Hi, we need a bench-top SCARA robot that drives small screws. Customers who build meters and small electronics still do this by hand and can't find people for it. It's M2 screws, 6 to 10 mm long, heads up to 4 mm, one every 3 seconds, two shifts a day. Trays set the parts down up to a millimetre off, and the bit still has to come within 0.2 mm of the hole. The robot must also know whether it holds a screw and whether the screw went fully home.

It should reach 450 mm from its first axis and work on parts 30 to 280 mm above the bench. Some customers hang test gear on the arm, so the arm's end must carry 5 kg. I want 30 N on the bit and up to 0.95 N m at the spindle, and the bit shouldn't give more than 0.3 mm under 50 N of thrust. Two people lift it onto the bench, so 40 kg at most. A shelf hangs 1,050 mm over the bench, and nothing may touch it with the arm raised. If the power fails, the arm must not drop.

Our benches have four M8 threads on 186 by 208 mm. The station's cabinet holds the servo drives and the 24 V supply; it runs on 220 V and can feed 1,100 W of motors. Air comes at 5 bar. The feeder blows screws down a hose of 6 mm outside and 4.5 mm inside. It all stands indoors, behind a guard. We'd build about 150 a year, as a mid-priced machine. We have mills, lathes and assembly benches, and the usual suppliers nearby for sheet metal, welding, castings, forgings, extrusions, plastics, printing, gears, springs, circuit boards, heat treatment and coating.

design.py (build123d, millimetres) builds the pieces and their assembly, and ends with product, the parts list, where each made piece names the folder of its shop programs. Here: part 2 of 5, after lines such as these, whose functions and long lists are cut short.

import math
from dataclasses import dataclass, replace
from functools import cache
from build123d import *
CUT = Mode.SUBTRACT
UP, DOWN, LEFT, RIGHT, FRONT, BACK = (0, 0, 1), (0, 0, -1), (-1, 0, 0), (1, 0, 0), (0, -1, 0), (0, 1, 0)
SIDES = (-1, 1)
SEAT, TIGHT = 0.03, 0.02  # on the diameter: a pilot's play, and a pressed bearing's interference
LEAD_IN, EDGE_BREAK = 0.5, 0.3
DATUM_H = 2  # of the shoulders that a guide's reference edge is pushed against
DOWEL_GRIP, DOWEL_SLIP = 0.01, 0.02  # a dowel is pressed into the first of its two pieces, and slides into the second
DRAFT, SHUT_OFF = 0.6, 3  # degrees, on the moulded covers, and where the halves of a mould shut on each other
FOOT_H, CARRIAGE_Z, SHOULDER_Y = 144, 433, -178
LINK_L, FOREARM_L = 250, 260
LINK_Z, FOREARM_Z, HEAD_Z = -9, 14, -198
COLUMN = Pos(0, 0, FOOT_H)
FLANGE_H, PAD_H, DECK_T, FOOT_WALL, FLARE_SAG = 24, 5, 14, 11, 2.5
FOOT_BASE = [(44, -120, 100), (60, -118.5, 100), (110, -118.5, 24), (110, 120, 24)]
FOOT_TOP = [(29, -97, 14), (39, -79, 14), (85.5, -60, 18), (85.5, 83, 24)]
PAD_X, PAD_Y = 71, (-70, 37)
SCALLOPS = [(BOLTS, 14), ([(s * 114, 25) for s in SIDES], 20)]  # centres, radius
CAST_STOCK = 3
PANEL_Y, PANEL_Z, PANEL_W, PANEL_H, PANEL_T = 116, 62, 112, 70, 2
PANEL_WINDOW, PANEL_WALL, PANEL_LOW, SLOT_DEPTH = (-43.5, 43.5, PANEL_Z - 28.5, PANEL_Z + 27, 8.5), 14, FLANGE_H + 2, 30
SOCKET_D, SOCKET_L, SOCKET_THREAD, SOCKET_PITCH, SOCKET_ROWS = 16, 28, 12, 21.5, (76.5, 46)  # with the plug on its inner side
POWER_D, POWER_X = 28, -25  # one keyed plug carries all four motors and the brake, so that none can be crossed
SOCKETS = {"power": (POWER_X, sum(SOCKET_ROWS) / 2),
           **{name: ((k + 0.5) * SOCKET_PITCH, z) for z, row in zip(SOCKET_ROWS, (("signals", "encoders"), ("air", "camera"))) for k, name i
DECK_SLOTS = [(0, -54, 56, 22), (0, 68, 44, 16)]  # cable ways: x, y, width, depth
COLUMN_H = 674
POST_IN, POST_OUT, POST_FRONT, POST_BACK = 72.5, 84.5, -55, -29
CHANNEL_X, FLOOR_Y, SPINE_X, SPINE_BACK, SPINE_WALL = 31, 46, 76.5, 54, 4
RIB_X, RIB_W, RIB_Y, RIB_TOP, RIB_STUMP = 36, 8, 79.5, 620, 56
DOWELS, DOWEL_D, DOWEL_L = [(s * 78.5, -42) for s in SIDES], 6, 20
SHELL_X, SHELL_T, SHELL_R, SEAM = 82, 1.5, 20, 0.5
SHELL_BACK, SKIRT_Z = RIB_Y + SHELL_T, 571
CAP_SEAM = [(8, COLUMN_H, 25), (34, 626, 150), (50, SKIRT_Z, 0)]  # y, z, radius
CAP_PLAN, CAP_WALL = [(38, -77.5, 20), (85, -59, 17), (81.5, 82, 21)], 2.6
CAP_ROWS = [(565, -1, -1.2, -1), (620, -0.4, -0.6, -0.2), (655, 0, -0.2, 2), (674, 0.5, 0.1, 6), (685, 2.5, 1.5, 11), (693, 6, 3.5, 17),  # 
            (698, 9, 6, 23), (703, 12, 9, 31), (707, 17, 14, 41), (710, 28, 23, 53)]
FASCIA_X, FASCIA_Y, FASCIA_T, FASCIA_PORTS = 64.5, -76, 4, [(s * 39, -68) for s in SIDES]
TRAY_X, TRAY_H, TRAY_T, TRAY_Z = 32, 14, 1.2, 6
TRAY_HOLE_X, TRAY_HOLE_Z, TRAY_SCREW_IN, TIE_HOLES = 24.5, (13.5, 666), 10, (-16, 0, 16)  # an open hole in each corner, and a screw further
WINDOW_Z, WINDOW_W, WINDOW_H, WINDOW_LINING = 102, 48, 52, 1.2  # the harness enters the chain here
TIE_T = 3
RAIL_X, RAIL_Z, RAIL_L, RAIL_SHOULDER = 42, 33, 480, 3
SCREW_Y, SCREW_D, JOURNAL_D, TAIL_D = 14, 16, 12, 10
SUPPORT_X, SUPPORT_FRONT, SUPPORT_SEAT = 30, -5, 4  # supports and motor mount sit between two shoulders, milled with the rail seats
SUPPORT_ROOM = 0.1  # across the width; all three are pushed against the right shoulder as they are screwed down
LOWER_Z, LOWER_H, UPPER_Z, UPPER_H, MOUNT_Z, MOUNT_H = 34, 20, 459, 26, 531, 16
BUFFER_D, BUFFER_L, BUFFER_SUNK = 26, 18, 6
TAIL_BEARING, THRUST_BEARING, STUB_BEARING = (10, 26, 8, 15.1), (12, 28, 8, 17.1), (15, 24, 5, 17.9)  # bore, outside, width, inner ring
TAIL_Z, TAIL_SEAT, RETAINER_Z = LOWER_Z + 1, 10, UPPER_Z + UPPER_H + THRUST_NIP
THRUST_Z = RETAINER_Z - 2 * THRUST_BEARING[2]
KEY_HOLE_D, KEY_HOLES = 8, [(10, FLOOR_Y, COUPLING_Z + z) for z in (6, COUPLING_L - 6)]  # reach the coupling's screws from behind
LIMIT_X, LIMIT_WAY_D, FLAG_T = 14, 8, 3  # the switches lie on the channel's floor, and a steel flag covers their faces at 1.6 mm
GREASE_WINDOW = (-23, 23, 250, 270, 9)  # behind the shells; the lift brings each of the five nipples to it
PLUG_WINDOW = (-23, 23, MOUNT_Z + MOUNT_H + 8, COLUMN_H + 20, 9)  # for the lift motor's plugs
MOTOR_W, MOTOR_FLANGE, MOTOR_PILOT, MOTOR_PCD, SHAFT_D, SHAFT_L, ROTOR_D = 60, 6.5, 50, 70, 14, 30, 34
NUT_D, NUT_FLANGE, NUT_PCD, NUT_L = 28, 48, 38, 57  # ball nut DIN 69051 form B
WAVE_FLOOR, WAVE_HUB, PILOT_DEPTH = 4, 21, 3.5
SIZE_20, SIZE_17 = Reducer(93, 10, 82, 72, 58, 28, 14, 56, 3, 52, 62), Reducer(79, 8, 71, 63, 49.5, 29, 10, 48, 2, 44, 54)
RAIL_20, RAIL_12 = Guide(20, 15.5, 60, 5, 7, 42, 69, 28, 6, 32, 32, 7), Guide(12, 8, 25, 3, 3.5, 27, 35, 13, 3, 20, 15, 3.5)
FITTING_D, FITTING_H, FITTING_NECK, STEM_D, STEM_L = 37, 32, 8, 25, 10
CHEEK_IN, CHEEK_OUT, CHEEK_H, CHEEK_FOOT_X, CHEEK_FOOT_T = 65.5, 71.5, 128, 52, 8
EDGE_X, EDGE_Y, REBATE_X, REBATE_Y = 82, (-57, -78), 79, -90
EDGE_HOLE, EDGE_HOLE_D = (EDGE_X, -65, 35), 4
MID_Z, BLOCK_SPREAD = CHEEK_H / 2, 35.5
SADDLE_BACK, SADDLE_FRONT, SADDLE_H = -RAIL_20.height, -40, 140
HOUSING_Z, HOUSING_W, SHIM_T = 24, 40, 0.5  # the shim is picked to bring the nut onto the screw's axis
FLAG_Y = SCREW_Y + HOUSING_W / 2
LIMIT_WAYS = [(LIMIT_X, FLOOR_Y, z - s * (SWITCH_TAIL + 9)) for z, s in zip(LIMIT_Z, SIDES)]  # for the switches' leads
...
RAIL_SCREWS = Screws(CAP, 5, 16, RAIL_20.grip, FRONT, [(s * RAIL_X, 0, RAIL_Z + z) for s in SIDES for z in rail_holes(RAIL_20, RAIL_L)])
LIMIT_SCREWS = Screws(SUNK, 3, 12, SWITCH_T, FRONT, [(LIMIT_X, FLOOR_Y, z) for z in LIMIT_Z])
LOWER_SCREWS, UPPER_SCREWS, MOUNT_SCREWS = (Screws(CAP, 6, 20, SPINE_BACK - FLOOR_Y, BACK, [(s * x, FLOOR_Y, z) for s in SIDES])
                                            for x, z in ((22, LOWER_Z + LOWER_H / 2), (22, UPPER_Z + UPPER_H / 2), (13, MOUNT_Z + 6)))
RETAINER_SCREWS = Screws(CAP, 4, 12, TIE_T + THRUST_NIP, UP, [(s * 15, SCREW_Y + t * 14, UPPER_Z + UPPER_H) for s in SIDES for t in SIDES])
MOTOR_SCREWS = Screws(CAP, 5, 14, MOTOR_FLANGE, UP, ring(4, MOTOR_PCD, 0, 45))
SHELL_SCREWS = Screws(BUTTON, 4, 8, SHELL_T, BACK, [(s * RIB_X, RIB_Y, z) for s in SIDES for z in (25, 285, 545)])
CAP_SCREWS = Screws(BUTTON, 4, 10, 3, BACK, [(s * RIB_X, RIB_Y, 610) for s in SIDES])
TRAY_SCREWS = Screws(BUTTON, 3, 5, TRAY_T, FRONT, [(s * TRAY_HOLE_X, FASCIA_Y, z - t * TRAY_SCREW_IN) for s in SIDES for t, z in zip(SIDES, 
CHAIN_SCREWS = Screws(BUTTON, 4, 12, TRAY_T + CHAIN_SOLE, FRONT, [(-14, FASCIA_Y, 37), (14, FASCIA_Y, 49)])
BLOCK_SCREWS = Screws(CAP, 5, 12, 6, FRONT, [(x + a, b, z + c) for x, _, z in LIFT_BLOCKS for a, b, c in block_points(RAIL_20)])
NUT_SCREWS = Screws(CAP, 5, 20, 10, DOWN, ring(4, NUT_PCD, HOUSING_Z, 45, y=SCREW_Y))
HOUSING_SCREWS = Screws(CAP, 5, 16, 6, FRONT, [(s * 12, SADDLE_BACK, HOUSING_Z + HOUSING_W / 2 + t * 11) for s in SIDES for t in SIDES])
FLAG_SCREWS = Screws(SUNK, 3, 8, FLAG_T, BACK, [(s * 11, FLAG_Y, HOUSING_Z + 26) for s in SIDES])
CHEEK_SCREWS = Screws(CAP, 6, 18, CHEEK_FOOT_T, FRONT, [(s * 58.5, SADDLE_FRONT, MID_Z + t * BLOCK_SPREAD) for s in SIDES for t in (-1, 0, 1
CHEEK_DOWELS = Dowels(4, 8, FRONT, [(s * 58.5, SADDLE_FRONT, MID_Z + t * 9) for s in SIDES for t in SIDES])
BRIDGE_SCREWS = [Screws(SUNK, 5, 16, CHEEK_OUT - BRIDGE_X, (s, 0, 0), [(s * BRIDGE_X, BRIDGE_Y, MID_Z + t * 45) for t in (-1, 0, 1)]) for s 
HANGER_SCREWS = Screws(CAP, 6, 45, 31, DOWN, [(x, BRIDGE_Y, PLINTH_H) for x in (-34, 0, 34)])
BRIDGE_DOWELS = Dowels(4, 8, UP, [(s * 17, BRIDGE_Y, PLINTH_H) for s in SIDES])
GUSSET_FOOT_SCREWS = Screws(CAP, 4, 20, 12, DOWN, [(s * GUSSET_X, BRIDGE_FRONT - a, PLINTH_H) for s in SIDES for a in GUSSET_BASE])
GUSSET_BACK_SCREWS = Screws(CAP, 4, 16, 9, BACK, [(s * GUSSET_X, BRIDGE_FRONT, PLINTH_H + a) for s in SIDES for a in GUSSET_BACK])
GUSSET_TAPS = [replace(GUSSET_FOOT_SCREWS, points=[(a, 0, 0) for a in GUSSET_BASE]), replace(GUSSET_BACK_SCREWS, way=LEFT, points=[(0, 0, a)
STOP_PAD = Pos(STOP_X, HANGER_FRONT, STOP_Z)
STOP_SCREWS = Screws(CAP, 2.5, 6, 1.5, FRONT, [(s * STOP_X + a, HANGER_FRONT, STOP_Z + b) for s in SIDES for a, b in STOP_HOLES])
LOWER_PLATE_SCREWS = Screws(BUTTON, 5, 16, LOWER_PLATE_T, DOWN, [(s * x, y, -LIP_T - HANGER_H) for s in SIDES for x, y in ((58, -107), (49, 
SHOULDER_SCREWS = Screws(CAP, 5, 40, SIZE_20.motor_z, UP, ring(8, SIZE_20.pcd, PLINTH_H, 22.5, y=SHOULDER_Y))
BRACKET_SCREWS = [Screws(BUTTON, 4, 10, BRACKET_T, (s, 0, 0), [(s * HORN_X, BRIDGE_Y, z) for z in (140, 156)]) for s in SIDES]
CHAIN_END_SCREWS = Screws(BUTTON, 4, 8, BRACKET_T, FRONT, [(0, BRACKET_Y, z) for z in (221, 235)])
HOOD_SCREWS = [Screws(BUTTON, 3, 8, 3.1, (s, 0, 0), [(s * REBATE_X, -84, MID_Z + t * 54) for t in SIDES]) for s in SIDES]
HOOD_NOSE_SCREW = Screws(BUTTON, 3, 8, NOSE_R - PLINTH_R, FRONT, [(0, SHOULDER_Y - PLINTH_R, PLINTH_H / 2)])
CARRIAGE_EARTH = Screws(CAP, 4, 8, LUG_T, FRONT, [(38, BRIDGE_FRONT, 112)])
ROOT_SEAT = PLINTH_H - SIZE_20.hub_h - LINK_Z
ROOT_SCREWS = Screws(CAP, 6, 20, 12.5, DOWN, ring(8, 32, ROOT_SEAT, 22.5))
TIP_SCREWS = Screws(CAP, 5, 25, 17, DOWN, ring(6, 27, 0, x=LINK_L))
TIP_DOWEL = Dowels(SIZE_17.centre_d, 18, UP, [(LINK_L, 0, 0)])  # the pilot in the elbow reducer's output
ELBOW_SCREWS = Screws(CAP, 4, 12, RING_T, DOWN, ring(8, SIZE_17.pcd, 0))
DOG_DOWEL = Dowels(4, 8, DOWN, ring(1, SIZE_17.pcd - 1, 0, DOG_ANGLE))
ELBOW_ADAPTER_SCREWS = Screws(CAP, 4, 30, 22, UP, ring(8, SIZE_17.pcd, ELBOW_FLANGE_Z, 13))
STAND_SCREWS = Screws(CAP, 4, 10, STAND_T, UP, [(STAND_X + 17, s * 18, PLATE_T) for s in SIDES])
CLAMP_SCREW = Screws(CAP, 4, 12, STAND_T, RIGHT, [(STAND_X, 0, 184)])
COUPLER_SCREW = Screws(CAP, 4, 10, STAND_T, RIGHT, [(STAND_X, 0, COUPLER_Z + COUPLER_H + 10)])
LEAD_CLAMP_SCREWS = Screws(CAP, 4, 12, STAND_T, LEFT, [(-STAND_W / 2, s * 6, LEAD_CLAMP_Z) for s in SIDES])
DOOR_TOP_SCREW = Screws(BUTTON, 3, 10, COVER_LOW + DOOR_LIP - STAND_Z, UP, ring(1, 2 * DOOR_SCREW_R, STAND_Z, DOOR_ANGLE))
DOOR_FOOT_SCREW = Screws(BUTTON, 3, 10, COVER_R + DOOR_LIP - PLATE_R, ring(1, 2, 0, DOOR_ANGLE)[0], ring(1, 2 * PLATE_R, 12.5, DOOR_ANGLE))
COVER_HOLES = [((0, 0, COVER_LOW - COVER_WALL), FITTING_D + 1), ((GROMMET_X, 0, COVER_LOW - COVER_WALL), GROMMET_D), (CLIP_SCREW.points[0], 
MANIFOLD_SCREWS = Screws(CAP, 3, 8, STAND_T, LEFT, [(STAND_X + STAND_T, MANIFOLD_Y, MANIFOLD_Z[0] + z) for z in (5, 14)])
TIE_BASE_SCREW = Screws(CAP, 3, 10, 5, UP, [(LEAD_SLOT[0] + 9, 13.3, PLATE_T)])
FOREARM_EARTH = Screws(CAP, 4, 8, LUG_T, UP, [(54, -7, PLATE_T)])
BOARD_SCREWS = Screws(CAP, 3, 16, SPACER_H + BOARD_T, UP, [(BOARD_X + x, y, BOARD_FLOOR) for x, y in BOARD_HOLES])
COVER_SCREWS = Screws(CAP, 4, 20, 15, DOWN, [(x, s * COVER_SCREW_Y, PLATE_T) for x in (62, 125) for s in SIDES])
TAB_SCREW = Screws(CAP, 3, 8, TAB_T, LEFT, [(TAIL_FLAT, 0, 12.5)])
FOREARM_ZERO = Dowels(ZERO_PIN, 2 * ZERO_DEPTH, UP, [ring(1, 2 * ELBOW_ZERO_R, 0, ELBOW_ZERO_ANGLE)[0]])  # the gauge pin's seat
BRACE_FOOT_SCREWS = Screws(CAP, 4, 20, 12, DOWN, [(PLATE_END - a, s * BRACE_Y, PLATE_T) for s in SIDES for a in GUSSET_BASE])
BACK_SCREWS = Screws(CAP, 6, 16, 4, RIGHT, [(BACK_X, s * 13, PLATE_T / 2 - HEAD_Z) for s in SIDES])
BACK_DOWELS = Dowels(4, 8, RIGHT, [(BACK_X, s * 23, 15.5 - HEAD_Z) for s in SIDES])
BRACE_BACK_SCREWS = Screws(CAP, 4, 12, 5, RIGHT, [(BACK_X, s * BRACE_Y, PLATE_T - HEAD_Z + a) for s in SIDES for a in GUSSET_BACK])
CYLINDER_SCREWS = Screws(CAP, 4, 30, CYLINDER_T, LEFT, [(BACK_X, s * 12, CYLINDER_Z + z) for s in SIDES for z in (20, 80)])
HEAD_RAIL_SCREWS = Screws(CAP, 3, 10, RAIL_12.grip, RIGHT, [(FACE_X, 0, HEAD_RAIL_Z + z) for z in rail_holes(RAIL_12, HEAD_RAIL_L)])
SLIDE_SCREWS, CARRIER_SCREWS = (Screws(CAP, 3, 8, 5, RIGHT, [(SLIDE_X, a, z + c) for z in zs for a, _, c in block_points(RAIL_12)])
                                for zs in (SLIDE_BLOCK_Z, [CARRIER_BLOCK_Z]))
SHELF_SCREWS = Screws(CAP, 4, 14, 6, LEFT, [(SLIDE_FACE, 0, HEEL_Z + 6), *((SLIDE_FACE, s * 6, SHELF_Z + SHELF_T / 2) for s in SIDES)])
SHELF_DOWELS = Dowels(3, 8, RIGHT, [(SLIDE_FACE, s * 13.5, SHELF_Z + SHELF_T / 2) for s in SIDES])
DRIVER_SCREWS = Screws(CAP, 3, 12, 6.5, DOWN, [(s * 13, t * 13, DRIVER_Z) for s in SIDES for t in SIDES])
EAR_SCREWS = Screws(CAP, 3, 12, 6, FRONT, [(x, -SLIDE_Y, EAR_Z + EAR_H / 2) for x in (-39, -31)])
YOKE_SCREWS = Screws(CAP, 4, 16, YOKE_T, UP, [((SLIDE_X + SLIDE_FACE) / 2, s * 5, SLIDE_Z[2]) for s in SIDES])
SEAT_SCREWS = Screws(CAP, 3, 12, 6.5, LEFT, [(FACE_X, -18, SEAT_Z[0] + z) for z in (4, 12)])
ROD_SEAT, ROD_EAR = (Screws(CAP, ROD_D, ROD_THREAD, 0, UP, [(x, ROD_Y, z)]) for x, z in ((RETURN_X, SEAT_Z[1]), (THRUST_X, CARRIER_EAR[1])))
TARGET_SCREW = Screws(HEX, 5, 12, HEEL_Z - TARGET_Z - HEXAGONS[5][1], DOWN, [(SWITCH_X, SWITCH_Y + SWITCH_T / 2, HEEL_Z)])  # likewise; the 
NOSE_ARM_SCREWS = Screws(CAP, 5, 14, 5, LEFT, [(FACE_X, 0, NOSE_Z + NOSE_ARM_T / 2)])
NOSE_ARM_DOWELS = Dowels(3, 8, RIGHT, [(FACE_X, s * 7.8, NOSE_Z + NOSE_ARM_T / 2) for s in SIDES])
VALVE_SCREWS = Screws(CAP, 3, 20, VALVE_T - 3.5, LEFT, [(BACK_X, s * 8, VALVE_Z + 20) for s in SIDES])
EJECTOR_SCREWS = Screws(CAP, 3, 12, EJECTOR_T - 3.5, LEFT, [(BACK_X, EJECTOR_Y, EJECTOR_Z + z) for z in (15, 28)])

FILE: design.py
ANGLE_SCREWS = Screws(BUTTON, 4, 8, SHEET_T, FRONT, [(BACK_X + BACK_T / 2, -BACK_Y, z) for z in (99.5, 147)])
GEAR_SCREWS = Screws(CAP, 5, 10, 0, BACK, [(BACK_X + BACK_T / 2, BACK_Y, z) for z in (64, 99, 134)])  # only their threads are made: the customer's test gear brings the screws
BAR_SCREWS = Screws(BUTTON, 4, 10, 2 * SHEET_T, LEFT, [(ANGLE_X + SHEET_T, BAR_Y, z) for z in (128, 141)])
CAMERA_SCREWS = Screws(CAP, 3, 10, 6.5, BACK, [(CAMERA_X + s * 10, CAMERA_Y + CAMERA_W / 2, CAMERA_Z + 20) for s in SIDES])
LIGHT_SCREWS = Screws(CAP, 3, 6, SHEET_T, UP, [(CAMERA_X + s * 13, CAMERA_Y + t * 12, LIGHT_Z) for s in SIDES for t in SIDES])


# ---- Foot
def flare(z, sag=0):
    """The foot's outline at a height above the flange."""
    t = (z - FLANGE_H) / (FOOT_H - FLANGE_H)
    return inset(both([(x + t * (u - x), y + t * (v - y), 1 / ((1 - t) / r + t / q)) for (x, y, r), (u, v, q) in zip(FOOT_BASE, FOOT_TOP)]), 4 * sag * t * (1 - t))


def foot_room():
    """The cored hollow under the deck."""
    base, deck, low = both(FOOT_BASE), FOOT_H - DECK_T, -CAST_STOCK
    with BuildPart() as room:
        add(stack([(low, inset(base, FOOT_WALL - 1.5)), (FLANGE_H, inset(base, FOOT_WALL)), (deck - 4, inset(flare(deck - 4), FOOT_WALL)), (deck, inset(flare(deck - 4), FOOT_WALL + 4))]))
        add(stack([(low, oblong(-49, 49, 40, PANEL_Y - 9, 6)), (PANEL_Z + 30, oblong(-46, 46, 40, PANEL_Y - 12, 6))]))
        for centres, r in SCALLOPS:
            cones([(x, y, low) for x, y in centres], UP, 2 * r + 11, 2 * r + 20, deck - 7 - low)
    return room.part


def foot_body(stock=0):
    """The foot's outside, with stock on the deck and the pads."""
    base = both(FOOT_BASE)
    with BuildPart() as body:
        add(stack([(-stock, inset(base, -0.5)), (FLANGE_H, base)]))
        add(stack([(z, flare(z, FLARE_SAG)) for z in (FLANGE_H, (FLANGE_H + FOOT_H) / 2, FOOT_H)], ruled=False))
        if stock:
            add(stack([(FOOT_H, flare(FOOT_H)), (FOOT_H + stock, inset(flare(FOOT_H), 0.3))]))
        add(stack([(FLANGE_H - 4, oblong(-63, 63, 50, PANEL_Y + 3.5, 6)), (PANEL_Z + 40, oblong(-61, 61, 50, PANEL_Y + 1.8, 6))]))
        for centres, r in SCALLOPS:
            with Locations(*centres):
                add(Solid.revolve(Plane.XZ * outline([(0, FLANGE_H + 1), (r, FLANGE_H + 1, 3), (r + 2.5, FOOT_H + 1), (0, FOOT_H + 1)]), 360, Axis.Z), mode=CUT)
    return body.part


def deck_slot(x, y, width, depth):
    return oblong(x - width / 2, x + width / 2, y - depth / 2, y + depth / 2, 6.5)


def make_foot():
    with BuildPart() as foot:
        add(foot_body())
        add(foot_room(), mode=CUT)
        box(-PAD_X, PAD_X, -130, 130, 0, PAD_H, CUT)
        box(-120, 120, *PAD_Y, 0, PAD_H, CUT)
        BENCH_SCREWS.clear(sunk=3)
        SPINE_SCREWS.clear(sunk=20, frame=COLUMN)
        FASCIA_SCREWS.clear(sunk=20, frame=COLUMN)
        holes([(x, y, FOOT_H) for x, y in DOWELS], DOWN, DOWEL_D, DOWEL_L / 2)
        for slot in DECK_SLOTS:
            prism(deck_slot(*slot), "z", FOOT_H - SLOT_DEPTH, FOOT_H, CUT)
        box(-120, 120, PANEL_Y, 130, PANEL_LOW, FOOT_H, CUT)
        prism(oblong(*PANEL_WINDOW), "y", PANEL_Y - PANEL_WALL, PANEL_Y, CUT)
        PANEL_SCREWS.tap()
    return foot.part


def make_connector_plate():
    with BuildPart() as plate:
        prism(oblong(-PANEL_W / 2, PANEL_W / 2, PANEL_Z - PANEL_H / 2, PANEL_Z + PANEL_H / 2, 4), "y", PANEL_Y, PANEL_Y + PANEL_T)
        for name, (x, z) in SOCKETS.items():
            holes([(x, PANEL_Y, z)], BACK, (POWER_D if name == "power" else SOCKET_D) + 0.3, PANEL_T)
        PANEL_SCREWS.clear()
        PANEL_EARTH.clear()
    return plate.part


# ---- Column
def spine_section(stock=0):
    """Outline and chambers of the extrusion, with stock on the seats of the rails and the supports."""
    shoulder, support = RAIL_X + RAIL_20.rail_w / 2, SUPPORT_X + SUPPORT_ROOM / 2 - stock
    groove = (SHELL_X - SHELL_T - 0.2, SHELL_X + 0.1)
    half = [(support, FLOOR_Y - stock, stock), (support, FLOOR_Y - SUPPORT_SEAT), (CHANNEL_X, FLOOR_Y - SUPPORT_SEAT), (CHANNEL_X, -stock, stock),
            (shoulder - stock, -stock), (shoulder - stock, -RAIL_SHOULDER), (shoulder + 4, -RAIL_SHOULDER, 0.5),
            (shoulder + 4, 0, 0.5), (POST_IN, 0, 0.4), (POST_IN, POST_FRONT, 1.5), (POST_OUT, POST_FRONT, 9), (POST_OUT, POST_BACK, 0.8), (groove[1], POST_BACK, 0.4),
            (groove[1], POST_BACK - 4, 0.5), (groove[0], POST_BACK - 4, 0.5), (groove[0], POST_BACK, 0.5), (SPINE_X, POST_BACK, 2),
            (SPINE_X, SPINE_BACK, 3), (RIB_X + RIB_W / 2, SPINE_BACK, 2), (RIB_X + RIB_W / 2, RIB_Y, 0.5), (RIB_X - RIB_W / 2, RIB_Y, 0.5), (RIB_X - RIB_W / 2, SPINE_BACK, 2)]
    x0, x1, x2, x3, y0, y1, y2, y3 = CHANNEL_X + SPINE_WALL, 46, 61.5, SPINE_X - SPINE_WALL, 5, 15, 39, SPINE_BACK - SPINE_WALL
    chamber = [(x0, y1, 2), (x1, y1, 5), (x1, y0, 2), (x2, y0, 2), (x2, y1, 5), (x3, y1, 2), (x3, y2, 2), (x2, y2, 5), (x2, y3, 2), (x1, y3, 2), (x1, y2, 5), (x0, y2, 2)]
    return both(half), [[(s * x, y, r) for x, y, r in chamber] for s in SIDES]


def make_spine():
    outside, chambers = spine_section()
    with BuildPart() as spine:
        prism(outside, "z", 0, COLUMN_H)
        for chamber in chambers:
            prism(chamber, "z", 0, COLUMN_H, CUT)
        box(-50, 50, RIB_STUMP, RIB_Y, RIB_TOP, COLUMN_H, CUT)
        for window in (PLUG_WINDOW, GREASE_WINDOW):
            prism(oblong(*window), "y", FLOOR_Y, SPINE_BACK, CUT)
        RAIL_SCREWS.tap(through=15.5)
        LIMIT_SCREWS.tap(through=SPINE_BACK - FLOOR_Y)
        holes(LIMIT_WAYS, BACK, LIMIT_WAY_D, SPINE_BACK - FLOOR_Y)
        holes(KEY_HOLES, BACK, KEY_HOLE_D, SPINE_BACK - FLOOR_Y)
        for screws in (SPINE_SCREWS, TIE_ROOT_SCREWS, SHELL_SCREWS, CAP_SCREWS):
            screws.tap()
        for screws in (LOWER_SCREWS, UPPER_SCREWS, MOUNT_SCREWS):
            screws.clear()
        holes([(x, y, 0) for x, y in DOWELS], UP, DOWEL_D + DOWEL_SLIP, DOWEL_L / 2 + 2)
        cones([(x, y, DOWEL_L / 2 + 2) for x, y in DOWELS], UP, DOWEL_D, 0, 0.3 * DOWEL_D)
    return spine.part


def below_cap(gap):
    return [(-100, -10), (-100, COLUMN_H - gap), *((y - gap, z - gap, r) for y, z, r in CAP_SEAM), (100, SKIRT_Z - gap), (100, -10)]


def make_side_shell(side):
    with BuildPart() as shell:
        prism([(side * x, y, r) for x, y, r in [(SHELL_X, POST_BACK - 3.5, 0), (SHELL_X, SHELL_BACK, SHELL_R), (SEAM, SHELL_BACK, 0), (SEAM, RIB_Y, 0),
                                                (SHELL_X - SHELL_T, RIB_Y, SHELL_R - SHELL_T), (SHELL_X - SHELL_T, POST_BACK - 3.5, 0)]], "z", SEAM, COLUMN_H)
        prism(below_cap(SEAM), "x", -100, 100, Mode.INTERSECT)
        SHELL_SCREWS.clear()
    return shell.part


def cap_body(wall):
    (x0, y0, r0), (x1, y1, r1), (x2, y2, r2) = CAP_PLAN
    rows = [(z - wall * min(max((z - 655) / 35, 0), 1) - bool(wall) * (z < 600), *rest) for z, *rest in CAP_ROWS]
    return stack([(z, both([(x0 - side / 2, y0 + front + wall, r0), (x1 - side - wall, y1 + front + wall * 0.6, r1 - wall - side / 8), (x2 - side - wall, y2 - back - wall, r2 - wall)]))
                  for z, side, front, back in evenly(rows, 26)], ruled=False)


def make_column_cap():
    with BuildPart() as cap:
        add(cap_body(0))
        add(cap_body(CAP_WALL), mode=CUT)
        prism(below_cap(0), "x", -100, 100, CUT)
        CAP_SCREWS.clear()
    return cap.part


def fascia_section():
    port_x, port_y = FASCIA_PORTS[1]
    return both([(36, FASCIA_Y, 20), (FASCIA_X, -67, 9), (FASCIA_X, POST_FRONT, 1), (FASCIA_X - 2.5, POST_FRONT, 1), (FASCIA_X - 2.5, -65.2, 6.5), (port_x + 5, -70.8, 1),
                 (port_x + 5, port_y + 5, 4), (port_x - 5, port_y + 5, 4), (port_x - 5, FASCIA_Y + FASCIA_T, 1.5)])


def harness_window():
    return oblong(-WINDOW_W / 2, WINDOW_W / 2, WINDOW_Z - WINDOW_H / 2, WINDOW_Z + WINDOW_H / 2, 6)


def make_front_cover():
    with BuildPart() as cover:
        prism(fascia_section(), "z", 0, COLUMN_H)
        prism(harness_window(), "y", FASCIA_Y, FASCIA_Y + FASCIA_T, CUT)
        FASCIA_SCREWS.tap()
        TIE_SCREWS.tap()
        TRAY_SCREWS.tap(through=FASCIA_T)
        CHAIN_SCREWS.tap(through=FASCIA_T)
    return cover.part


def make_top_tie():
    with BuildPart() as tie:
        prism(both([(44, -72.4, 4.5), (47, 15, 4), (32, 15, 2), (32, -22, 6)]), "z", COLUMN_H, COLUMN_H + TIE_T)
        TIE_SCREWS.clear()
        TIE_ROOT_SCREWS.clear()
    return tie.part


def make_chain_tray():
    t, face = TRAY_T, FASCIA_Y - TRAY_T
    with BuildPart() as tray:
        prism(both([(TRAY_X, FASCIA_Y, 2 * t), (TRAY_X, FASCIA_Y - TRAY_H), (TRAY_X - t, FASCIA_Y - TRAY_H), (TRAY_X - t, face, t)]), "z", TRAY_Z, COLUMN_H)
        prism(harness_window(), "y", face, FASCIA_Y, CUT)
        holes([(x, FASCIA_Y, TRAY_HOLE_Z[0]) for x in TIE_HOLES], FRONT, 3, t)
        holes([(s * TRAY_HOLE_X, FASCIA_Y, z) for s in SIDES for z in TRAY_HOLE_Z], FRONT, METRIC[TRAY_SCREWS.d][1], t)
        TRAY_SCREWS.clear()
        CHAIN_SCREWS.clear()
    return tray.part


def support_block(z, height):
    prism([(-SUPPORT_X, SUPPORT_FRONT, 3), (SUPPORT_X, SUPPORT_FRONT, 3), (SUPPORT_X, FLOOR_Y, 1), (-SUPPORT_X, FLOOR_Y, 1)], "z", z, z + height)


def make_lower_support():
    top = LOWER_Z + LOWER_H
    with BuildPart() as support:
        support_block(LOWER_Z, LOWER_H)
        seat((0, SCREW_Y, LOWER_Z), UP, TAIL_BEARING[1] + 0.01, TAIL_SEAT)  # the outer ring floats
        seat((0, SCREW_Y, top), DOWN, BUFFER_D, BUFFER_SUNK)
        holes([(0, SCREW_Y, top)], DOWN, 21, LOWER_H)
        LOWER_SCREWS.tap()
    return support.part


def make_upper_support():
    top = UPPER_Z + UPPER_H
    with BuildPart() as support:
        support_block(UPPER_Z, UPPER_H)
        seat((0, SCREW_Y, top), DOWN, THRUST_BEARING[1], top - THRUST_Z)
        seat((0, SCREW_Y, UPPER_Z), UP, BUFFER_D, BUFFER_SUNK)
        holes([(0, SCREW_Y, top)], DOWN, 22, UPPER_H)
        UPPER_SCREWS.tap()
        RETAINER_SCREWS.tap()
    return support.part


def make_bearing_retainer():
    z = RETAINER_Z
    with BuildPart() as retainer:
        prism(oblong(-21, 21, SCREW_Y - 19.5, SCREW_Y + 19.5, 5), "z", z, z + TIE_T)
        holes([(0, SCREW_Y, z)], UP, 23, TIE_T)
        RETAINER_SCREWS.clear()
    return retainer.part


def make_motor_mount():
    top = MOUNT_Z + MOUNT_H
    with BuildPart() as mount:
        prism([(-SUPPORT_X, SCREW_Y - 31, 5), (SUPPORT_X, SCREW_Y - 31, 5), (SUPPORT_X, FLOOR_Y, 1), (-SUPPORT_X, FLOOR_Y, 1)], "z", MOUNT_Z, top)
        seat((0, SCREW_Y, top), DOWN, MOTOR_PILOT + SEAT, PILOT_DEPTH)
        holes([(0, SCREW_Y, top)], DOWN, 33, MOUNT_H)
        MOTOR_SCREWS.tap(through=MOUNT_H, frame=Pos(0, SCREW_Y, top))
        MOUNT_SCREWS.tap()
    return mount.part


# ---- Carriage
def make_saddle():
    with BuildPart() as saddle:
        prism(oblong(-CHEEK_OUT, CHEEK_OUT, MID_Z - SADDLE_H / 2, MID_Z + SADDLE_H / 2, 4), "y", SADDLE_FRONT, SADDLE_BACK + DATUM_H)
        box(-CHEEK_OUT, RAIL_X + RAIL_20.block_w / 2, SADDLE_BACK, SADDLE_BACK + DATUM_H, MID_Z - SADDLE_H / 2, MID_Z + SADDLE_H / 2, CUT)
        prism(oblong(-14, 14, MID_Z + 8, MID_Z + 58, 9), "y", SADDLE_FRONT, SADDLE_BACK, CUT)
        BLOCK_SCREWS.clear(sunk=6)
        HOUSING_SCREWS.clear(sunk=6)
        CHEEK_SCREWS.tap(through=SADDLE_BACK - SADDLE_FRONT)
        CHEEK_DOWELS.ream(-1)
    return saddle.part


def make_nut_housing():
    half, face = HOUSING_W / 2, SADDLE_BACK + SHIM_T
    with BuildPart() as housing:
        prism([(-half, face, 1), (half, face, 1), (half, FLAG_Y, 5), (-half, FLAG_Y, 5)], "z", HOUSING_Z, HOUSING_Z + HOUSING_W)
        seat((0, SCREW_Y, HOUSING_Z), UP, NUT_D + SEAT, HOUSING_W)
        NUT_SCREWS.tap()
        FLAG_SCREWS.tap()
        HOUSING_SCREWS.tap(frame=Pos(0, SHIM_T, 0))
    return housing.part


def housing_face():
    return oblong(-HOUSING_W / 2, HOUSING_W / 2, HOUSING_Z, HOUSING_Z + HOUSING_W, 2)


def make_nut_shim():
    with BuildPart() as shim:
        prism(housing_face(), "y", SADDLE_BACK, SADDLE_BACK + SHIM_T)
        holes(HOUSING_SCREWS.points, BACK, METRIC[HOUSING_SCREWS.d][1], SHIM_T)
    return shim.part

def make_limit_flag():
    with BuildPart() as flag:
        prism(housing_face(), "y", FLAG_Y, FLAG_Y + FLAG_T)
        FLAG_SCREWS.clear()
    return flag.part


def make_cheek():
    """The right cheek; turned end over end it is the left one."""
    foot = SADDLE_FRONT - CHEEK_FOOT_T
    with BuildPart() as cheek:
        prism([(CHEEK_FOOT_X, SADDLE_FRONT), (CHEEK_OUT, SADDLE_FRONT), (CHEEK_OUT, EDGE_Y[0]), (EDGE_X, EDGE_Y[0]), (EDGE_X, EDGE_Y[1]), (REBATE_X, EDGE_Y[1]), (REBATE_X, REBATE_Y),
               (CHEEK_OUT, REBATE_Y), (CHEEK_OUT, BRIDGE_FRONT), (BRIDGE_X, BRIDGE_FRONT), (BRIDGE_X, BRIDGE_BACK), (CHEEK_IN, BRIDGE_BACK), (CHEEK_IN, foot), (CHEEK_FOOT_X, foot)], "z", 0, CHEEK_H)
        holes([EDGE_HOLE], LEFT, EDGE_HOLE_D, EDGE_HOLE_D)
        CHEEK_SCREWS.clear()
        CHEEK_DOWELS.ream(1)
        BRIDGE_SCREWS[1].clear()
        HOOD_SCREWS[1].tap()
    return cheek.part


def make_bridge():
    with BuildPart() as bridge:
        prism(both([(BRIDGE_X, PLINTH_H), (BRIDGE_X, CHEEK_H - 6, 4), (HORN_X, CHEEK_H - 6, 9), (HORN_X, HORN_TOP, 4)]), "y", BRIDGE_FRONT, BRIDGE_BACK)
        prism(oblong(-32, 32, 42, 104, 12), "y", BRIDGE_FRONT, BRIDGE_BACK, CUT)
        for screws in (*BRIDGE_SCREWS, *BRACKET_SCREWS, HANGER_SCREWS, CARRIAGE_EARTH):
            screws.tap()
        GUSSET_BACK_SCREWS.clear(sunk=5)
        BRIDGE_DOWELS.ream(1)
    return bridge.part


def make_gusset():
    with BuildPart() as gusset:
        prism([(0, 0), (GUSSET_L, 0), (GUSSET_L, 14, 4), (15, GUSSET_H, 4), (0, GUSSET_H)], "y", -GUSSET_T / 2, GUSSET_T / 2)
        for screws in GUSSET_TAPS:
            screws.tap()
    return gusset.part


def make_shoulder_shelf():
    lip = both([(EDGE_X, REBATE_Y, 20), (EDGE_X, EDGE_Y[0], 1), (CHEEK_IN + 0.5, EDGE_Y[0], 1), (CHEEK_IN + 0.5, -69.5, 6), (TRAY_X + 3, -79.5, 3), (TRAY_X + 3, BRIDGE_BACK, 6)])
    with BuildPart() as shelf:
        prism([nose_corners(EDGE_X, REBATE_Y, NOSE_R), *lip], "z", -LIP_T, 0)
        prism([nose_corners(PLINTH_X, HANGER_FRONT, PLINTH_R), *both([(PLINTH_X, HANGER_FRONT, 10), (PLINTH_X, BRIDGE_BACK, 3)])], "z", 0, PLINTH_H)
        seat((0, SHOULDER_Y, PLINTH_H), DOWN, SIZE_20.body_d + SEAT, PLINTH_H + LIP_T)
        SHOULDER_SCREWS.tap()
        HANGER_SCREWS.clear()
        BRIDGE_DOWELS.ream(-1)
        GUSSET_FOOT_SCREWS.clear(sunk=6)
        HOOD_NOSE_SCREW.tap()
    return shelf.part


def make_hanger_block():
    with BuildPart() as block:
        prism(oblong(-HANGER_X, HANGER_X, HANGER_FRONT, BRIDGE_BACK, 2), "z", -LIP_T - HANGER_H, -LIP_T)
        HANGER_SCREWS.clear(sunk=HANGER_H)
        LOWER_PLATE_SCREWS.tap()
        STOP_SCREWS.tap()
    return block.part


def make_stop_pad():
    with BuildPart() as pad:
        prism(oblong(-STOP_W / 2, STOP_W / 2, -STOP_H / 2, STOP_H / 2, 2), "y", -STOP_T, 0)
        STOP_SCREWS.clear(sunk=STOP_T, frame=STOP_PAD.inverse())
    return pad.part


def make_lower_plate():
    top = -LIP_T - HANGER_H
    with BuildPart() as plate:
        prism([nose_corners(HANGER_X, HANGER_FRONT, LOWER_PLATE_R), *both([(HANGER_X, HANGER_FRONT, 10), (HANGER_X, BRIDGE_BACK, 3)])], "z", top - LOWER_PLATE_T, top)
        seat((0, SHOULDER_Y, top), DOWN, STUB_BEARING[1] - TIGHT, STUB_BEARING[2] + 1)
        holes([(0, SHOULDER_Y, top)], DOWN, 20, LOWER_PLATE_T)
        holes([(0, SHOULDER_Y - SHOULDER_ZERO_R, top)], DOWN, ZERO_PIN, LOWER_PLATE_T)
        LOWER_PLATE_SCREWS.clear()
    return plate.part


def motor_seat(top, bore):
    """An adapter's bore, from the motor's face down. That face is set with sealing compound."""
    pilot = (MOTOR_PILOT + SEAT) / 2
    return [(pilot + LEAD_IN, top), (pilot, top - LEAD_IN), (pilot, top - PILOT_DEPTH), (bore / 2, top - PILOT_DEPTH)]


def reducer_seat(unit, bore):
    """An adapter's bore, from the reducer's face up."""
    spigot = (unit.spigot_d + SEAT) / 2
    return [(spigot + LEAD_IN, 0), (spigot, LEAD_IN), (spigot, unit.spigot_h + 1), (bore / 2, unit.spigot_h + 1)]


def adapter_body(unit, d, bore):
    r, top, c = d / 2, unit.adapter_h, LEAD_IN
    spin([(r - c, 0), (r, c), (r, top - c), (r - c, top), *motor_seat(top, bore), *reversed(reducer_seat(unit, bore))])
    MOTOR_SCREWS.tap(frame=Pos(0, 0, top))


def make_shoulder_adapter():
    with BuildPart() as adapter:
        adapter_body(SIZE_20, SIZE_20.flange_d, ADAPTER_BORE)
        SHOULDER_SCREWS.clear(frame=SHOULDER_ADAPTER.inverse())
    return adapter.part


def make_chain_bracket():
    t, web = BRACKET_T, BRACKET_Y - BRACKET_T
    foot = TAB_Z + t
    with BuildPart() as bracket:
        prism(both([(HORN_X + t, web, 2 * t), (HORN_X + t, BRIDGE_BACK), (HORN_X, BRIDGE_BACK), (HORN_X, BRACKET_Y, t)]), "z", 132, BRACKET_TOP)
        prism([(web, foot + 3), (BRACKET_Y + t + 1, foot + 3), (BRACKET_Y + t + 1, 165), (-125, 132), (BRIDGE_BACK, 132, 3), (BRIDGE_BACK, HORN_TOP, 3), (-127, HORN_TOP, 5),
               (-127, BRACKET_TOP, 4), (web, BRACKET_TOP)], "x", -40, 40, Mode.INTERSECT)
        prism([(BRACKET_Y, foot + 3), (web, foot + 3), (web, TAB_Z, t), (SHOULDER_Y, TAB_Z), (SHOULDER_Y, TAB_Z - t), (BRACKET_Y, TAB_Z - t, 2 * t)], "x", -19, 19)
        prism(both([(19, SHOULDER_Y - 19, 18), (19, SHOULDER_Y)]), "z", TAB_Z - t, TAB_Z)
        holes([(0, SHOULDER_Y, TAB_Z)], DOWN, STEM_D + 0.4, t)
        for screws in (*BRACKET_SCREWS, CHAIN_END_SCREWS):
            screws.clear()
    return bracket.part


def between(rows, at):
    """The row at this place, on straight lines between the given ones."""
    a, b = next(((a, b) for a, b in zip(rows, rows[1:]) if at <= b[0]), rows[-2:])
    return [u + (v - u) * (at - a[0]) / (b[0] - a[0]) for u, v in zip(a[1:], b[1:])]


def hood_body(wall):
    """A round-nosed tower over the motor, with a cheek swelling from each side."""
    wires = []
    for z, r, *widths in evenly([(z - wall * min(max((z - 150) / 25, 0), 1) - bool(wall) * (z == 0), *(v - wall for v in rest)) for z, *rest in HOOD_TOWER], 44):
        flank = list(zip((y for y, *_ in HOOD_CHEEK[1:]), (r, *widths)))
        tower = [(r * math.sin(a), SHOULDER_Y - r * math.cos(a)) for a in (math.radians(9 * k) for k in range(10))]
        tower += [(*between(flank, y), y) for y in (SHOULDER_Y + k * (HOOD_BACK + bool(wall) - SHOULDER_Y) / 16 for k in range(17))]
        right = []
        for x, y in tower:
            border = (abs((HOOD_BACK - y) / CHEEK_REACH) ** CHEEK_FULLNESS + abs(z / CHEEK_RISE) ** CHEEK_FULLNESS) ** (1 / CHEEK_FULLNESS)
            t = min(max(((1 - border) * CHEEK_RISE - 0.8 * wall) / CHEEK_ROLL, 0), 1)
            full, rim = between(HOOD_CHEEK, y)
            cheek = full + (rim - full) * max(1 - z / 70, 0) ** 2 - 1.06 * wall
            right.append((x + max(cheek - x, 0) * t * t * (3 - 2 * t), y))
        points = [Vector(-x, y, z) for x, y in right[:0:-1]] + [Vector(x, y, z) for x, y in right]
        wires.append(Wire([Edge.make_spline(points, parameters=list(range(len(points)))), Edge.make_line(points[-1], points[0])]))
    return Solid.make_loft(wires)


def make_carriage_cover():
    with BuildPart() as cover:
        add(hood_body(0))
        add(hood_body(HOOD_WALL), mode=CUT)
        box(-100, 100, HOOD_RIM, 0, -10, 200, CUT)
        for opening in (HOOD_SLOT, HOOD_HOLE):
            prism(opening, "z", HOOD_SLOT_Z, 200, CUT)
        for screws in (*HOOD_SCREWS, HOOD_NOSE_SCREW):
            screws.clear()
    return cover.part


# ---- Inner link
def link_plan():
    lean = math.asin((ROOT_R - TIP_R) / LINK_L)
    with BuildSketch() as plan:
        Circle(ROOT_R)
        with Locations((LINK_L, 0)):
            Circle(TIP_R)
        Polygon(*((x + r * math.sin(lean), s * r * math.cos(lean)) for x, r, s in ((0, ROOT_R, -1), (LINK_L, TIP_R, -1), (LINK_L, TIP_R, 1), (0, ROOT_R, 1))), align=None)
    return plan.sketch


def round_elbow(r, angle, x=0):
    return x + r * math.cos(math.radians(angle)), r * math.sin(math.radians(angle))


def link_zero_holes():
    return [(SHOULDER_ZERO_R, 0, 0), (*round_elbow(ELBOW_ZERO_R, ELBOW_ZERO_ANGLE + 90, LINK_L), 0)]


def pad_pocket():
    return sector(ELBOW_PAD_R, DOG_R, DOG_ANGLE + 180, ELBOW_PAD_SPAN + 2 * math.degrees(ELBOW_PAD_ROOM / ELBOW_PAD_R), ELBOW_PAD_CORNER)


def link_underside(link):
    return next(f for f in link.faces().filter_by(GeomType.PLANE) if abs(f.normal_at().get_angle(Vector(DOWN)) - LINK_SLOPE) < 0.1)


def make_inner_link():
    rise, pocket = math.tan(math.radians(LINK_SLOPE)), pad_pocket()
    with BuildPart() as link:
        extrude(link_plan(), 40, dir=DOWN)
        fillet(link.edges().group_by(Axis.Z)[-1], LINK_EDGE)
        prism([(-60, -ROOT_T - 60 * rise), (320, -ROOT_T + 320 * rise), (320, -50), (-60, -50)], "y", -60, 60, CUT)
        holes([(0, 0, 0)], DOWN, SIZE_20.body_d + 2 * ROOT_ROOM, -ROOT_SEAT)
        with BuildSketch(Pos(LINK_L, 0)):  # the dog's groove, and the pad's pocket
            Circle(DOG_R + DOG_ROOM)
            Circle(RING_BORE / 2 - DOG_ROOM, mode=CUT)
            add(pocket)
        extrude(amount=-STOP_GROOVE, mode=CUT)
        chamfer([e for rim in link.faces().group_by(Axis.Z)[-1].sort_by(SortBy.AREA)[-1].inner_wires() for e in rim.edges()], EDGE_BREAK)
        holes(link_zero_holes(), DOWN, ZERO_PIN, 40)
        TIP_DOWEL.ream(-1)
        ROOT_SCREWS.clear(sunk=15)
        TIP_SCREWS.clear(sunk=15)
        holes([(0, 0, STUB_SEAT)], DOWN, 19, 5)
        seat((0, 0, STUB_SEAT), UP, STUB_D, ROOT_SEAT - STUB_SEAT)
        chamfer(link_underside(link).edges(), EDGE_BREAK)
    return link.part


def make_elbow_pad():
    """Hard polyurethane. The pocket's ends hold it against the dog, and the reducer over it keeps it in."""
    plan = sector(ELBOW_PAD_R + ELBOW_PAD_ROOM, DOG_R + DOG_ROOM - ELBOW_PAD_ROOM, DOG_ANGLE + 180, ELBOW_PAD_SPAN, ELBOW_PAD_CORNER)
    with BuildPart() as pad:
        extrude(plan, ELBOW_PAD_T, dir=UP)
    return pad.part


def stub_ends():
    """The bonded end and the journal, each from its face to the collar."""
    shank, journal, collar, low, c = (STUB_D - SEAT) / 2, (STUB_BEARING[0] - 0.01) / 2, 8.9, -STUB_COLLAR - STUB_JOURNAL, LEAD_IN
    return [(shank - c, STUB_L), (shank, STUB_L - 2 * c), (shank, 0), (collar, 0)], [(journal - c, low), (journal, low + c), (journal, -STUB_COLLAR), (collar, -STUB_COLLAR)]


def make_link_stub():
    bonded, journal = stub_ends()
    with BuildPart() as stub:
        spin([(0, STUB_L), *bonded, *reversed(journal), (0, journal[0][1])])
    return stub.part


# ---- Forearm
def make_forearm_plate():
    with BuildPart() as plate:
        prism([(-PLATE_R, -PLATE_R, PLATE_R), (PLATE_END, -PLATE_R, 2), (PLATE_END, PLATE_R, 2), (-PLATE_R, PLATE_R, PLATE_R)], "z", 0, PLATE_T)
        box(-50, TAIL_FLAT, -20, 20, 0, PLATE_T, CUT)
        holes([(0, 0, ELBOW_FLANGE_Z)], UP, SIZE_17.flange_d + 0.5, PLATE_T)
        seat((0, 0, ELBOW_FLANGE_Z), DOWN, SIZE_17.body_d + SEAT, PLATE_T)
        prism(oblong(BOARD_X - BOARD_L / 2 - 3, BOARD_X + BOARD_L / 2 + 3, -BOARD_W / 2 - 3, BOARD_W / 2 + 3, 6.5), "z", BOARD_FLOOR, PLATE_T, CUT)
        prism(oblong(*LEAD_SLOT, -LEAD_SLOT_Y, LEAD_SLOT_Y, 5.5), "z", 0, PLATE_T, CUT)
        BOARD_SCREWS.tap(through=BOARD_FLOOR)
        for screws in (ELBOW_SCREWS, ELBOW_ADAPTER_SCREWS, STAND_SCREWS, FOREARM_EARTH, TIE_BASE_SCREW, TAB_SCREW, DOOR_FOOT_SCREW):
            screws.tap()
        DOG_DOWEL.ream(-1)
        BACK_SCREWS.tap(frame=Pos(FOREARM_L, 0, HEAD_Z))
        BACK_DOWELS.ream(-1, Pos(FOREARM_L, 0, HEAD_Z))
        FOREARM_ZERO.ream(1)
        COVER_SCREWS.clear(sunk=6)
        BRACE_FOOT_SCREWS.clear(sunk=9)
    return plate.part


def flange_rim():
    """The elbow flange's outside as turned, from the dog's end up to the plate."""
    r, c = SIZE_17.flange_d / 2, LEAD_IN
    return [(DOG_R, DOG_Z), (DOG_R, -RING_T), (r - c, -RING_T), (r, c - RING_T), (r, -c), (r - c, 0)]


def make_elbow_flange():
    """It slips over the reducer's body. The dog stands at its far side."""
    bore, dog = RING_BORE / 2, sector(RING_BORE / 2, DOG_R, DOG_ANGLE, DOG_SPAN)
    with BuildPart() as flange:
        spin([(bore, -RING_T), *flange_rim()[2:], (bore + LEAD_IN, 0), (bore, -LEAD_IN)])
        extrude(Pos(0, 0, -RING_T) * dog, -RING_T - DOG_Z, dir=DOWN)
        ELBOW_SCREWS.clear()
        DOG_DOWEL.ream(1)
    return flange.part


def make_elbow_adapter():
    """Its bore passes the wave generator, so the motor comes off with the reducer left in place."""
    with BuildPart() as adapter:
        adapter_body(SIZE_17, ELBOW_ADAPTER_D, SIZE_17.cup_d)
        ELBOW_ADAPTER_SCREWS.clear(sunk=SIZE_17.adapter_h, frame=Pos(0, 0, -ELBOW_ADAPTER_Z))
    return adapter.part


def make_zero_tab():
    with BuildPart() as tab:
        prism(oblong(-TAB_W / 2, TAB_W / 2, PLATE_T - SEAM - TAB_H, PLATE_T - SEAM, 2), "x", TAIL_FLAT - TAB_T, TAIL_FLAT)
        TAB_SCREW.clear()
    return tab.part


def make_conduit_stand():
    t, half, (tail, low), (y0, y1, *window) = STAND_T, STAND_W / 2, STAND_TAIL, STAND_WINDOW
    root = t - half
    with BuildPart() as stand:
        prism([(-half - t, STAND_Z, 2 * t), (STAND_X + t, STAND_Z, 2 * t), (STAND_X + t, PLATE_T + t, t), (STAND_X + STAND_FOOT, PLATE_T + t), (STAND_X + STAND_FOOT, PLATE_T),
               (STAND_X, PLATE_T, 2 * t), (STAND_X, STAND_Z - t, t), (-half, STAND_Z - t, t), (-half, low), (-half - t, low)], "y", -half, half)
        side = [(-half - t, tail), (root + t, tail, t), (root + t, half, 10), (STAND_X + STAND_FOOT, half, 3)]
        prism([*((x, -y, *r) for x, y, *r in side), *reversed(side)], "z", 0, STAND_Z, Mode.INTERSECT)
        for s in SIDES:
            prism(oblong(*sorted((s * y0, s * y1)), *window), "x", STAND_X, STAND_X + t, CUT)
        holes([(0, 0, STAND_Z)], DOWN, STEM_D + 0.4, t)
        holes([(GROMMET_X, 0, STAND_Z)], DOWN, GROMMET_D, t)
        for screws in (STAND_SCREWS, CLAMP_SCREW, COUPLER_SCREW, MANIFOLD_SCREWS, LEAD_CLAMP_SCREWS):
            screws.clear()
        DOOR_TOP_SCREW.tap(through=t)
    return stand.part


def cover_body(wall):
    r, end, low, high = COVER_R - wall, COVER_END - wall, COVER_LOW - wall, COVER_HIGH - wall
    step = [x + 0.55 * wall for x in COVER_STEP]
    with BuildPart() as body:
        extrude(Pos(0, 0, PLATE_T - wall) * outline([(-r, -r, r), (end, -r, 12 - wall), (end, r, 12 - wall), (-r, r, r)]), COVER_HIGH, dir=UP, taper=DRAFT)
        prism([(-60, low), (step[0], low, 6 + wall), (step[1], high, 11 - wall), (240, high), (240, 260), (-60, 260)], "y", -60, 60, CUT)
        top = [e for e in body.edges() if min(v.Z for v in e.vertices()) > low - 0.1 and (e.geom_type != GeomType.LINE or abs((e % 0).Y) < 0.5 or e.center().X > end - 3)]
        fillet(top, COVER_EDGE - wall)
    return body.part


def below_cover(mouth=COVER_MOUTH):
    return [(-120, -20), (-120, PLATE_T), *mouth, (300, mouth[-1][1]), (300, -20)]


def lug_back(z):
    """How far from the middle a lug's seat lies, at this height over the plate. It leans with the wall."""
    return COVER_R - COVER_WALL + LUG_SEAT - (COVER_WALL + z) * math.tan(math.radians(DRAFT))


def cover_room():
    """The inside, with a shallow seat in the wall that locates each lug."""
    with BuildPart() as room:
        add(cover_body(COVER_WALL))
        for x, y, z in COVER_SCREWS.points:
            add(stack([(z + h, oblong(x - half, x + half, *sorted((y, math.copysign(lug_back(h), y))))) for h, half in ((-1, LUG_W / 2 + 0.4), (LUG_H, LUG_W / 2 + 0.1))]))
    return room.part


def door_slot(more=0):
    """The slot from the fitting's hole out through the cover's back, or a band so much wider a side. It widens downward, as the mould's halves shut along its edges."""
    halves = [(z, DOOR_HALF + more + (COVER_LOW - z) * math.tan(math.radians(SHUT_OFF))) for z in (PLATE_T, COVER_HIGH)]
    return DOOR * stack([(z, oblong(0, COVER_R + 10, -half, half)) for z, half in halves])


def make_forearm_cover():
    with BuildPart() as cover:
        add(cover_body(0))
        add(cover_room(), mode=CUT)
        prism(below_cover(), "y", -60, 60, CUT)
        add(door_slot(), mode=CUT)
        for centre, d in COVER_HOLES:
            holes([centre], UP, d, COVER_WALL)
    return cover.part


def tail_section(inner, outer):
    """The section of a shell round the cover's tail, between two distances out from its skin."""
    lean, hole = (COVER_LOW - PLATE_T) * math.tan(math.radians(DRAFT)), COVER_HOLES[0][1] / 2
    inside, outside = ([(COVER_R + d, PLATE_T), (COVER_R - lean + d, COVER_LOW + d, COVER_EDGE + d), (hole, COVER_LOW + d)] for d in (inner, outer))
    return [*outside, *reversed(inside)]


def make_cover_door():
    half, low = DOOR_FOOT
    with BuildPart() as filler:
        spin(tail_section(-COVER_WALL, DOOR_LIP))
        span = 2 * math.degrees(math.asin((DOOR_HALF - DOOR_SEAM) / COVER_R))  # a rib that the slot's head locates
        extrude(sector(1, 2 * COVER_R, DOOR_ANGLE, span), COVER_HIGH, dir=UP, mode=Mode.INTERSECT)
    with BuildPart() as foot:
        spin(oblong(PLATE_R, COVER_R + DOOR_LIP, low, PLATE_T))
        add(DOOR * Pos(COVER_R, 0, PLATE_T / 2) * Box(COVER_R, 2 * half, PLATE_T, mode=Mode.PRIVATE), mode=Mode.INTERSECT)
    with BuildPart() as door:
        spin(tail_section(DOOR_SEAM, DOOR_LIP))
        add(door_slot(DOOR_LAP), mode=Mode.INTERSECT)
        add([filler.part, foot.part])
        rounds(DOOR_TOP_SCREW.points, UP, 9, DOOR_TOP_SCREW.grip)
        DOOR_TOP_SCREW.clear()
        holes(DOOR_FOOT_SCREW.at(-1), DOOR_FOOT_SCREW.way, METRIC[DOOR_FOOT_SCREW.d][1], DOOR_FOOT_SCREW.grip + 1)
    return door.part


def make_cover_lug():
    """Cemented into its seat in the cover's wall."""
    low, high = (lug_back(z) - COVER_SCREW_Y for z in (0, LUG_H))
    with BuildPart() as lug:
        prism([(-6, 0), (low, 0), (high, LUG_H), (high - 2, LUG_H), (-6, LUG_H / 2)], "x", -LUG_W / 2, LUG_W / 2)
        holes([(0, 0, 0)], UP, INSERT_D, INSERT_L + 2)
    return lug.part


def make_io_board():
    with BuildPart() as board:
        prism(oblong(-BOARD_L / 2, BOARD_L / 2, -BOARD_W / 2, BOARD_W / 2), "z", 0, BOARD_T)
        holes([(x, y, 0) for x, y in BOARD_HOLES], UP, 3.2, BOARD_T)
    return board.part


# ---- Head
def make_back_plate():
    with BuildPart() as plate:
        box(BACK_X, FACE_X, -BACK_Y, BACK_Y, *BACK_Z)
        box(FACE_X, FACE_X + DATUM_H, RAIL_12.rail_w / 2, RIB_EDGE, HEAD_RAIL_Z, BACK_Z[1])
        for screws in (HEAD_RAIL_SCREWS, CYLINDER_SCREWS, VALVE_SCREWS, EJECTOR_SCREWS):
            screws.tap(through=BACK_T + DATUM_H)
        for screws in (BACK_SCREWS, BRACE_BACK_SCREWS, SEAT_SCREWS, NOSE_ARM_SCREWS):
            screws.clear(sunk=BACK_T)
        ANGLE_SCREWS.tap()
        GEAR_SCREWS.tap()
        BACK_DOWELS.ream(1)
        NOSE_ARM_DOWELS.ream(-1)
    return plate.part

def make_driver_slide():
    low, shoulder, top = SLIDE_Z
    with BuildPart() as slide:
        prism(both([(SLIDE_Y, low, 2), (SLIDE_Y, shoulder, 2), (STEM_Y, shoulder, 4), (STEM_Y, top)]), "x", SLIDE_X - DATUM_H, SLIDE_BOSS_X)
        box(SLIDE_X - DATUM_H, SLIDE_X, -SLIDE_Y, RAIL_12.block_w / 2, low, top, CUT)
        box(SLIDE_FACE, SLIDE_BOSS_X, -SLIDE_Y, SLIDE_Y, low, DRIVER_Z, CUT)
        box(SLIDE_FACE, SLIDE_BOSS_X, -SLIDE_Y, SLIDE_Y, shoulder, top, CUT)
        prism(oblong(-12, 12, DRIVER_Z + 6, EAR_Z - 2, 6), "x", SLIDE_FACE, SLIDE_BOSS_X, CUT)
        SLIDE_SCREWS.clear(sunk=30)
        SHELF_SCREWS.clear(sunk=6)
        SHELF_DOWELS.ream(-1)
        EAR_SCREWS.tap()
        YOKE_SCREWS.tap()
    return slide.part


def make_driver_shelf():
    step, over = HEEL_STEP
    with BuildPart() as shelf:
        prism([(SLIDE_FACE, -SLIDE_Y), (SHELF_END, -SLIDE_Y, 2), (SHELF_END, SLIDE_Y, 2), (SLIDE_FACE, SLIDE_Y)], "z", SHELF_Z, DRIVER_Z)
        prism([(SLIDE_FACE, -HEEL_Y), (HEEL_END, -HEEL_Y, 2), (HEEL_END, HEEL_Y, 2), (step, HEEL_Y, 4.5), (step, WING_Y, 2), (SLIDE_FACE, WING_Y)], "z", HEEL_Z, SHELF_Z)
        box(step, HEEL_END, -HEEL_Y, WING_Y, HEEL_Z, over, CUT)
        seat((0, 0, DRIVER_Z), DOWN, DRIVER_PILOT + SEAT, SHELF_T)
        DRIVER_SCREWS.clear(sunk=SHELF_T - DRIVER_SCREWS.grip)
        SHELF_SCREWS.tap()
        TARGET_SCREW.tap()
        SHELF_DOWELS.ream(1)
    return shelf.part


def make_yoke():
    with BuildPart() as yoke:
        prism(oblong(CYLINDER_X - 9, SLIDE_FACE, -STEM_Y, STEM_Y, 3), "z", SLIDE_Z[2], SLIDE_Z[2] + YOKE_T)
        holes([(CYLINDER_X, 0, SLIDE_Z[2])], UP, METRIC[5][1], YOKE_T)
        YOKE_SCREWS.clear()
    return yoke.part


def make_spring_ear():
    with BuildPart() as ear:
        prism(oblong(RETURN_X - 5, -26, EAR_Y, -SLIDE_Y, 1), "z", EAR_Z, EAR_Z + EAR_H)
        for point, d in EAR_HOLES:
            holes([point], UP, d, EAR_H)
        EAR_SCREWS.clear(sunk=5)
    return ear.part


def make_spring_seat():
    with BuildPart() as block:
        box(FACE_X, RETURN_X + 4.5, -BACK_Y, -14.5, *SEAT_Z)
        ROD_SEAT.tap()
        SEAT_SCREWS.tap(through=RETURN_X + 4.5 - FACE_X)
    return block.part
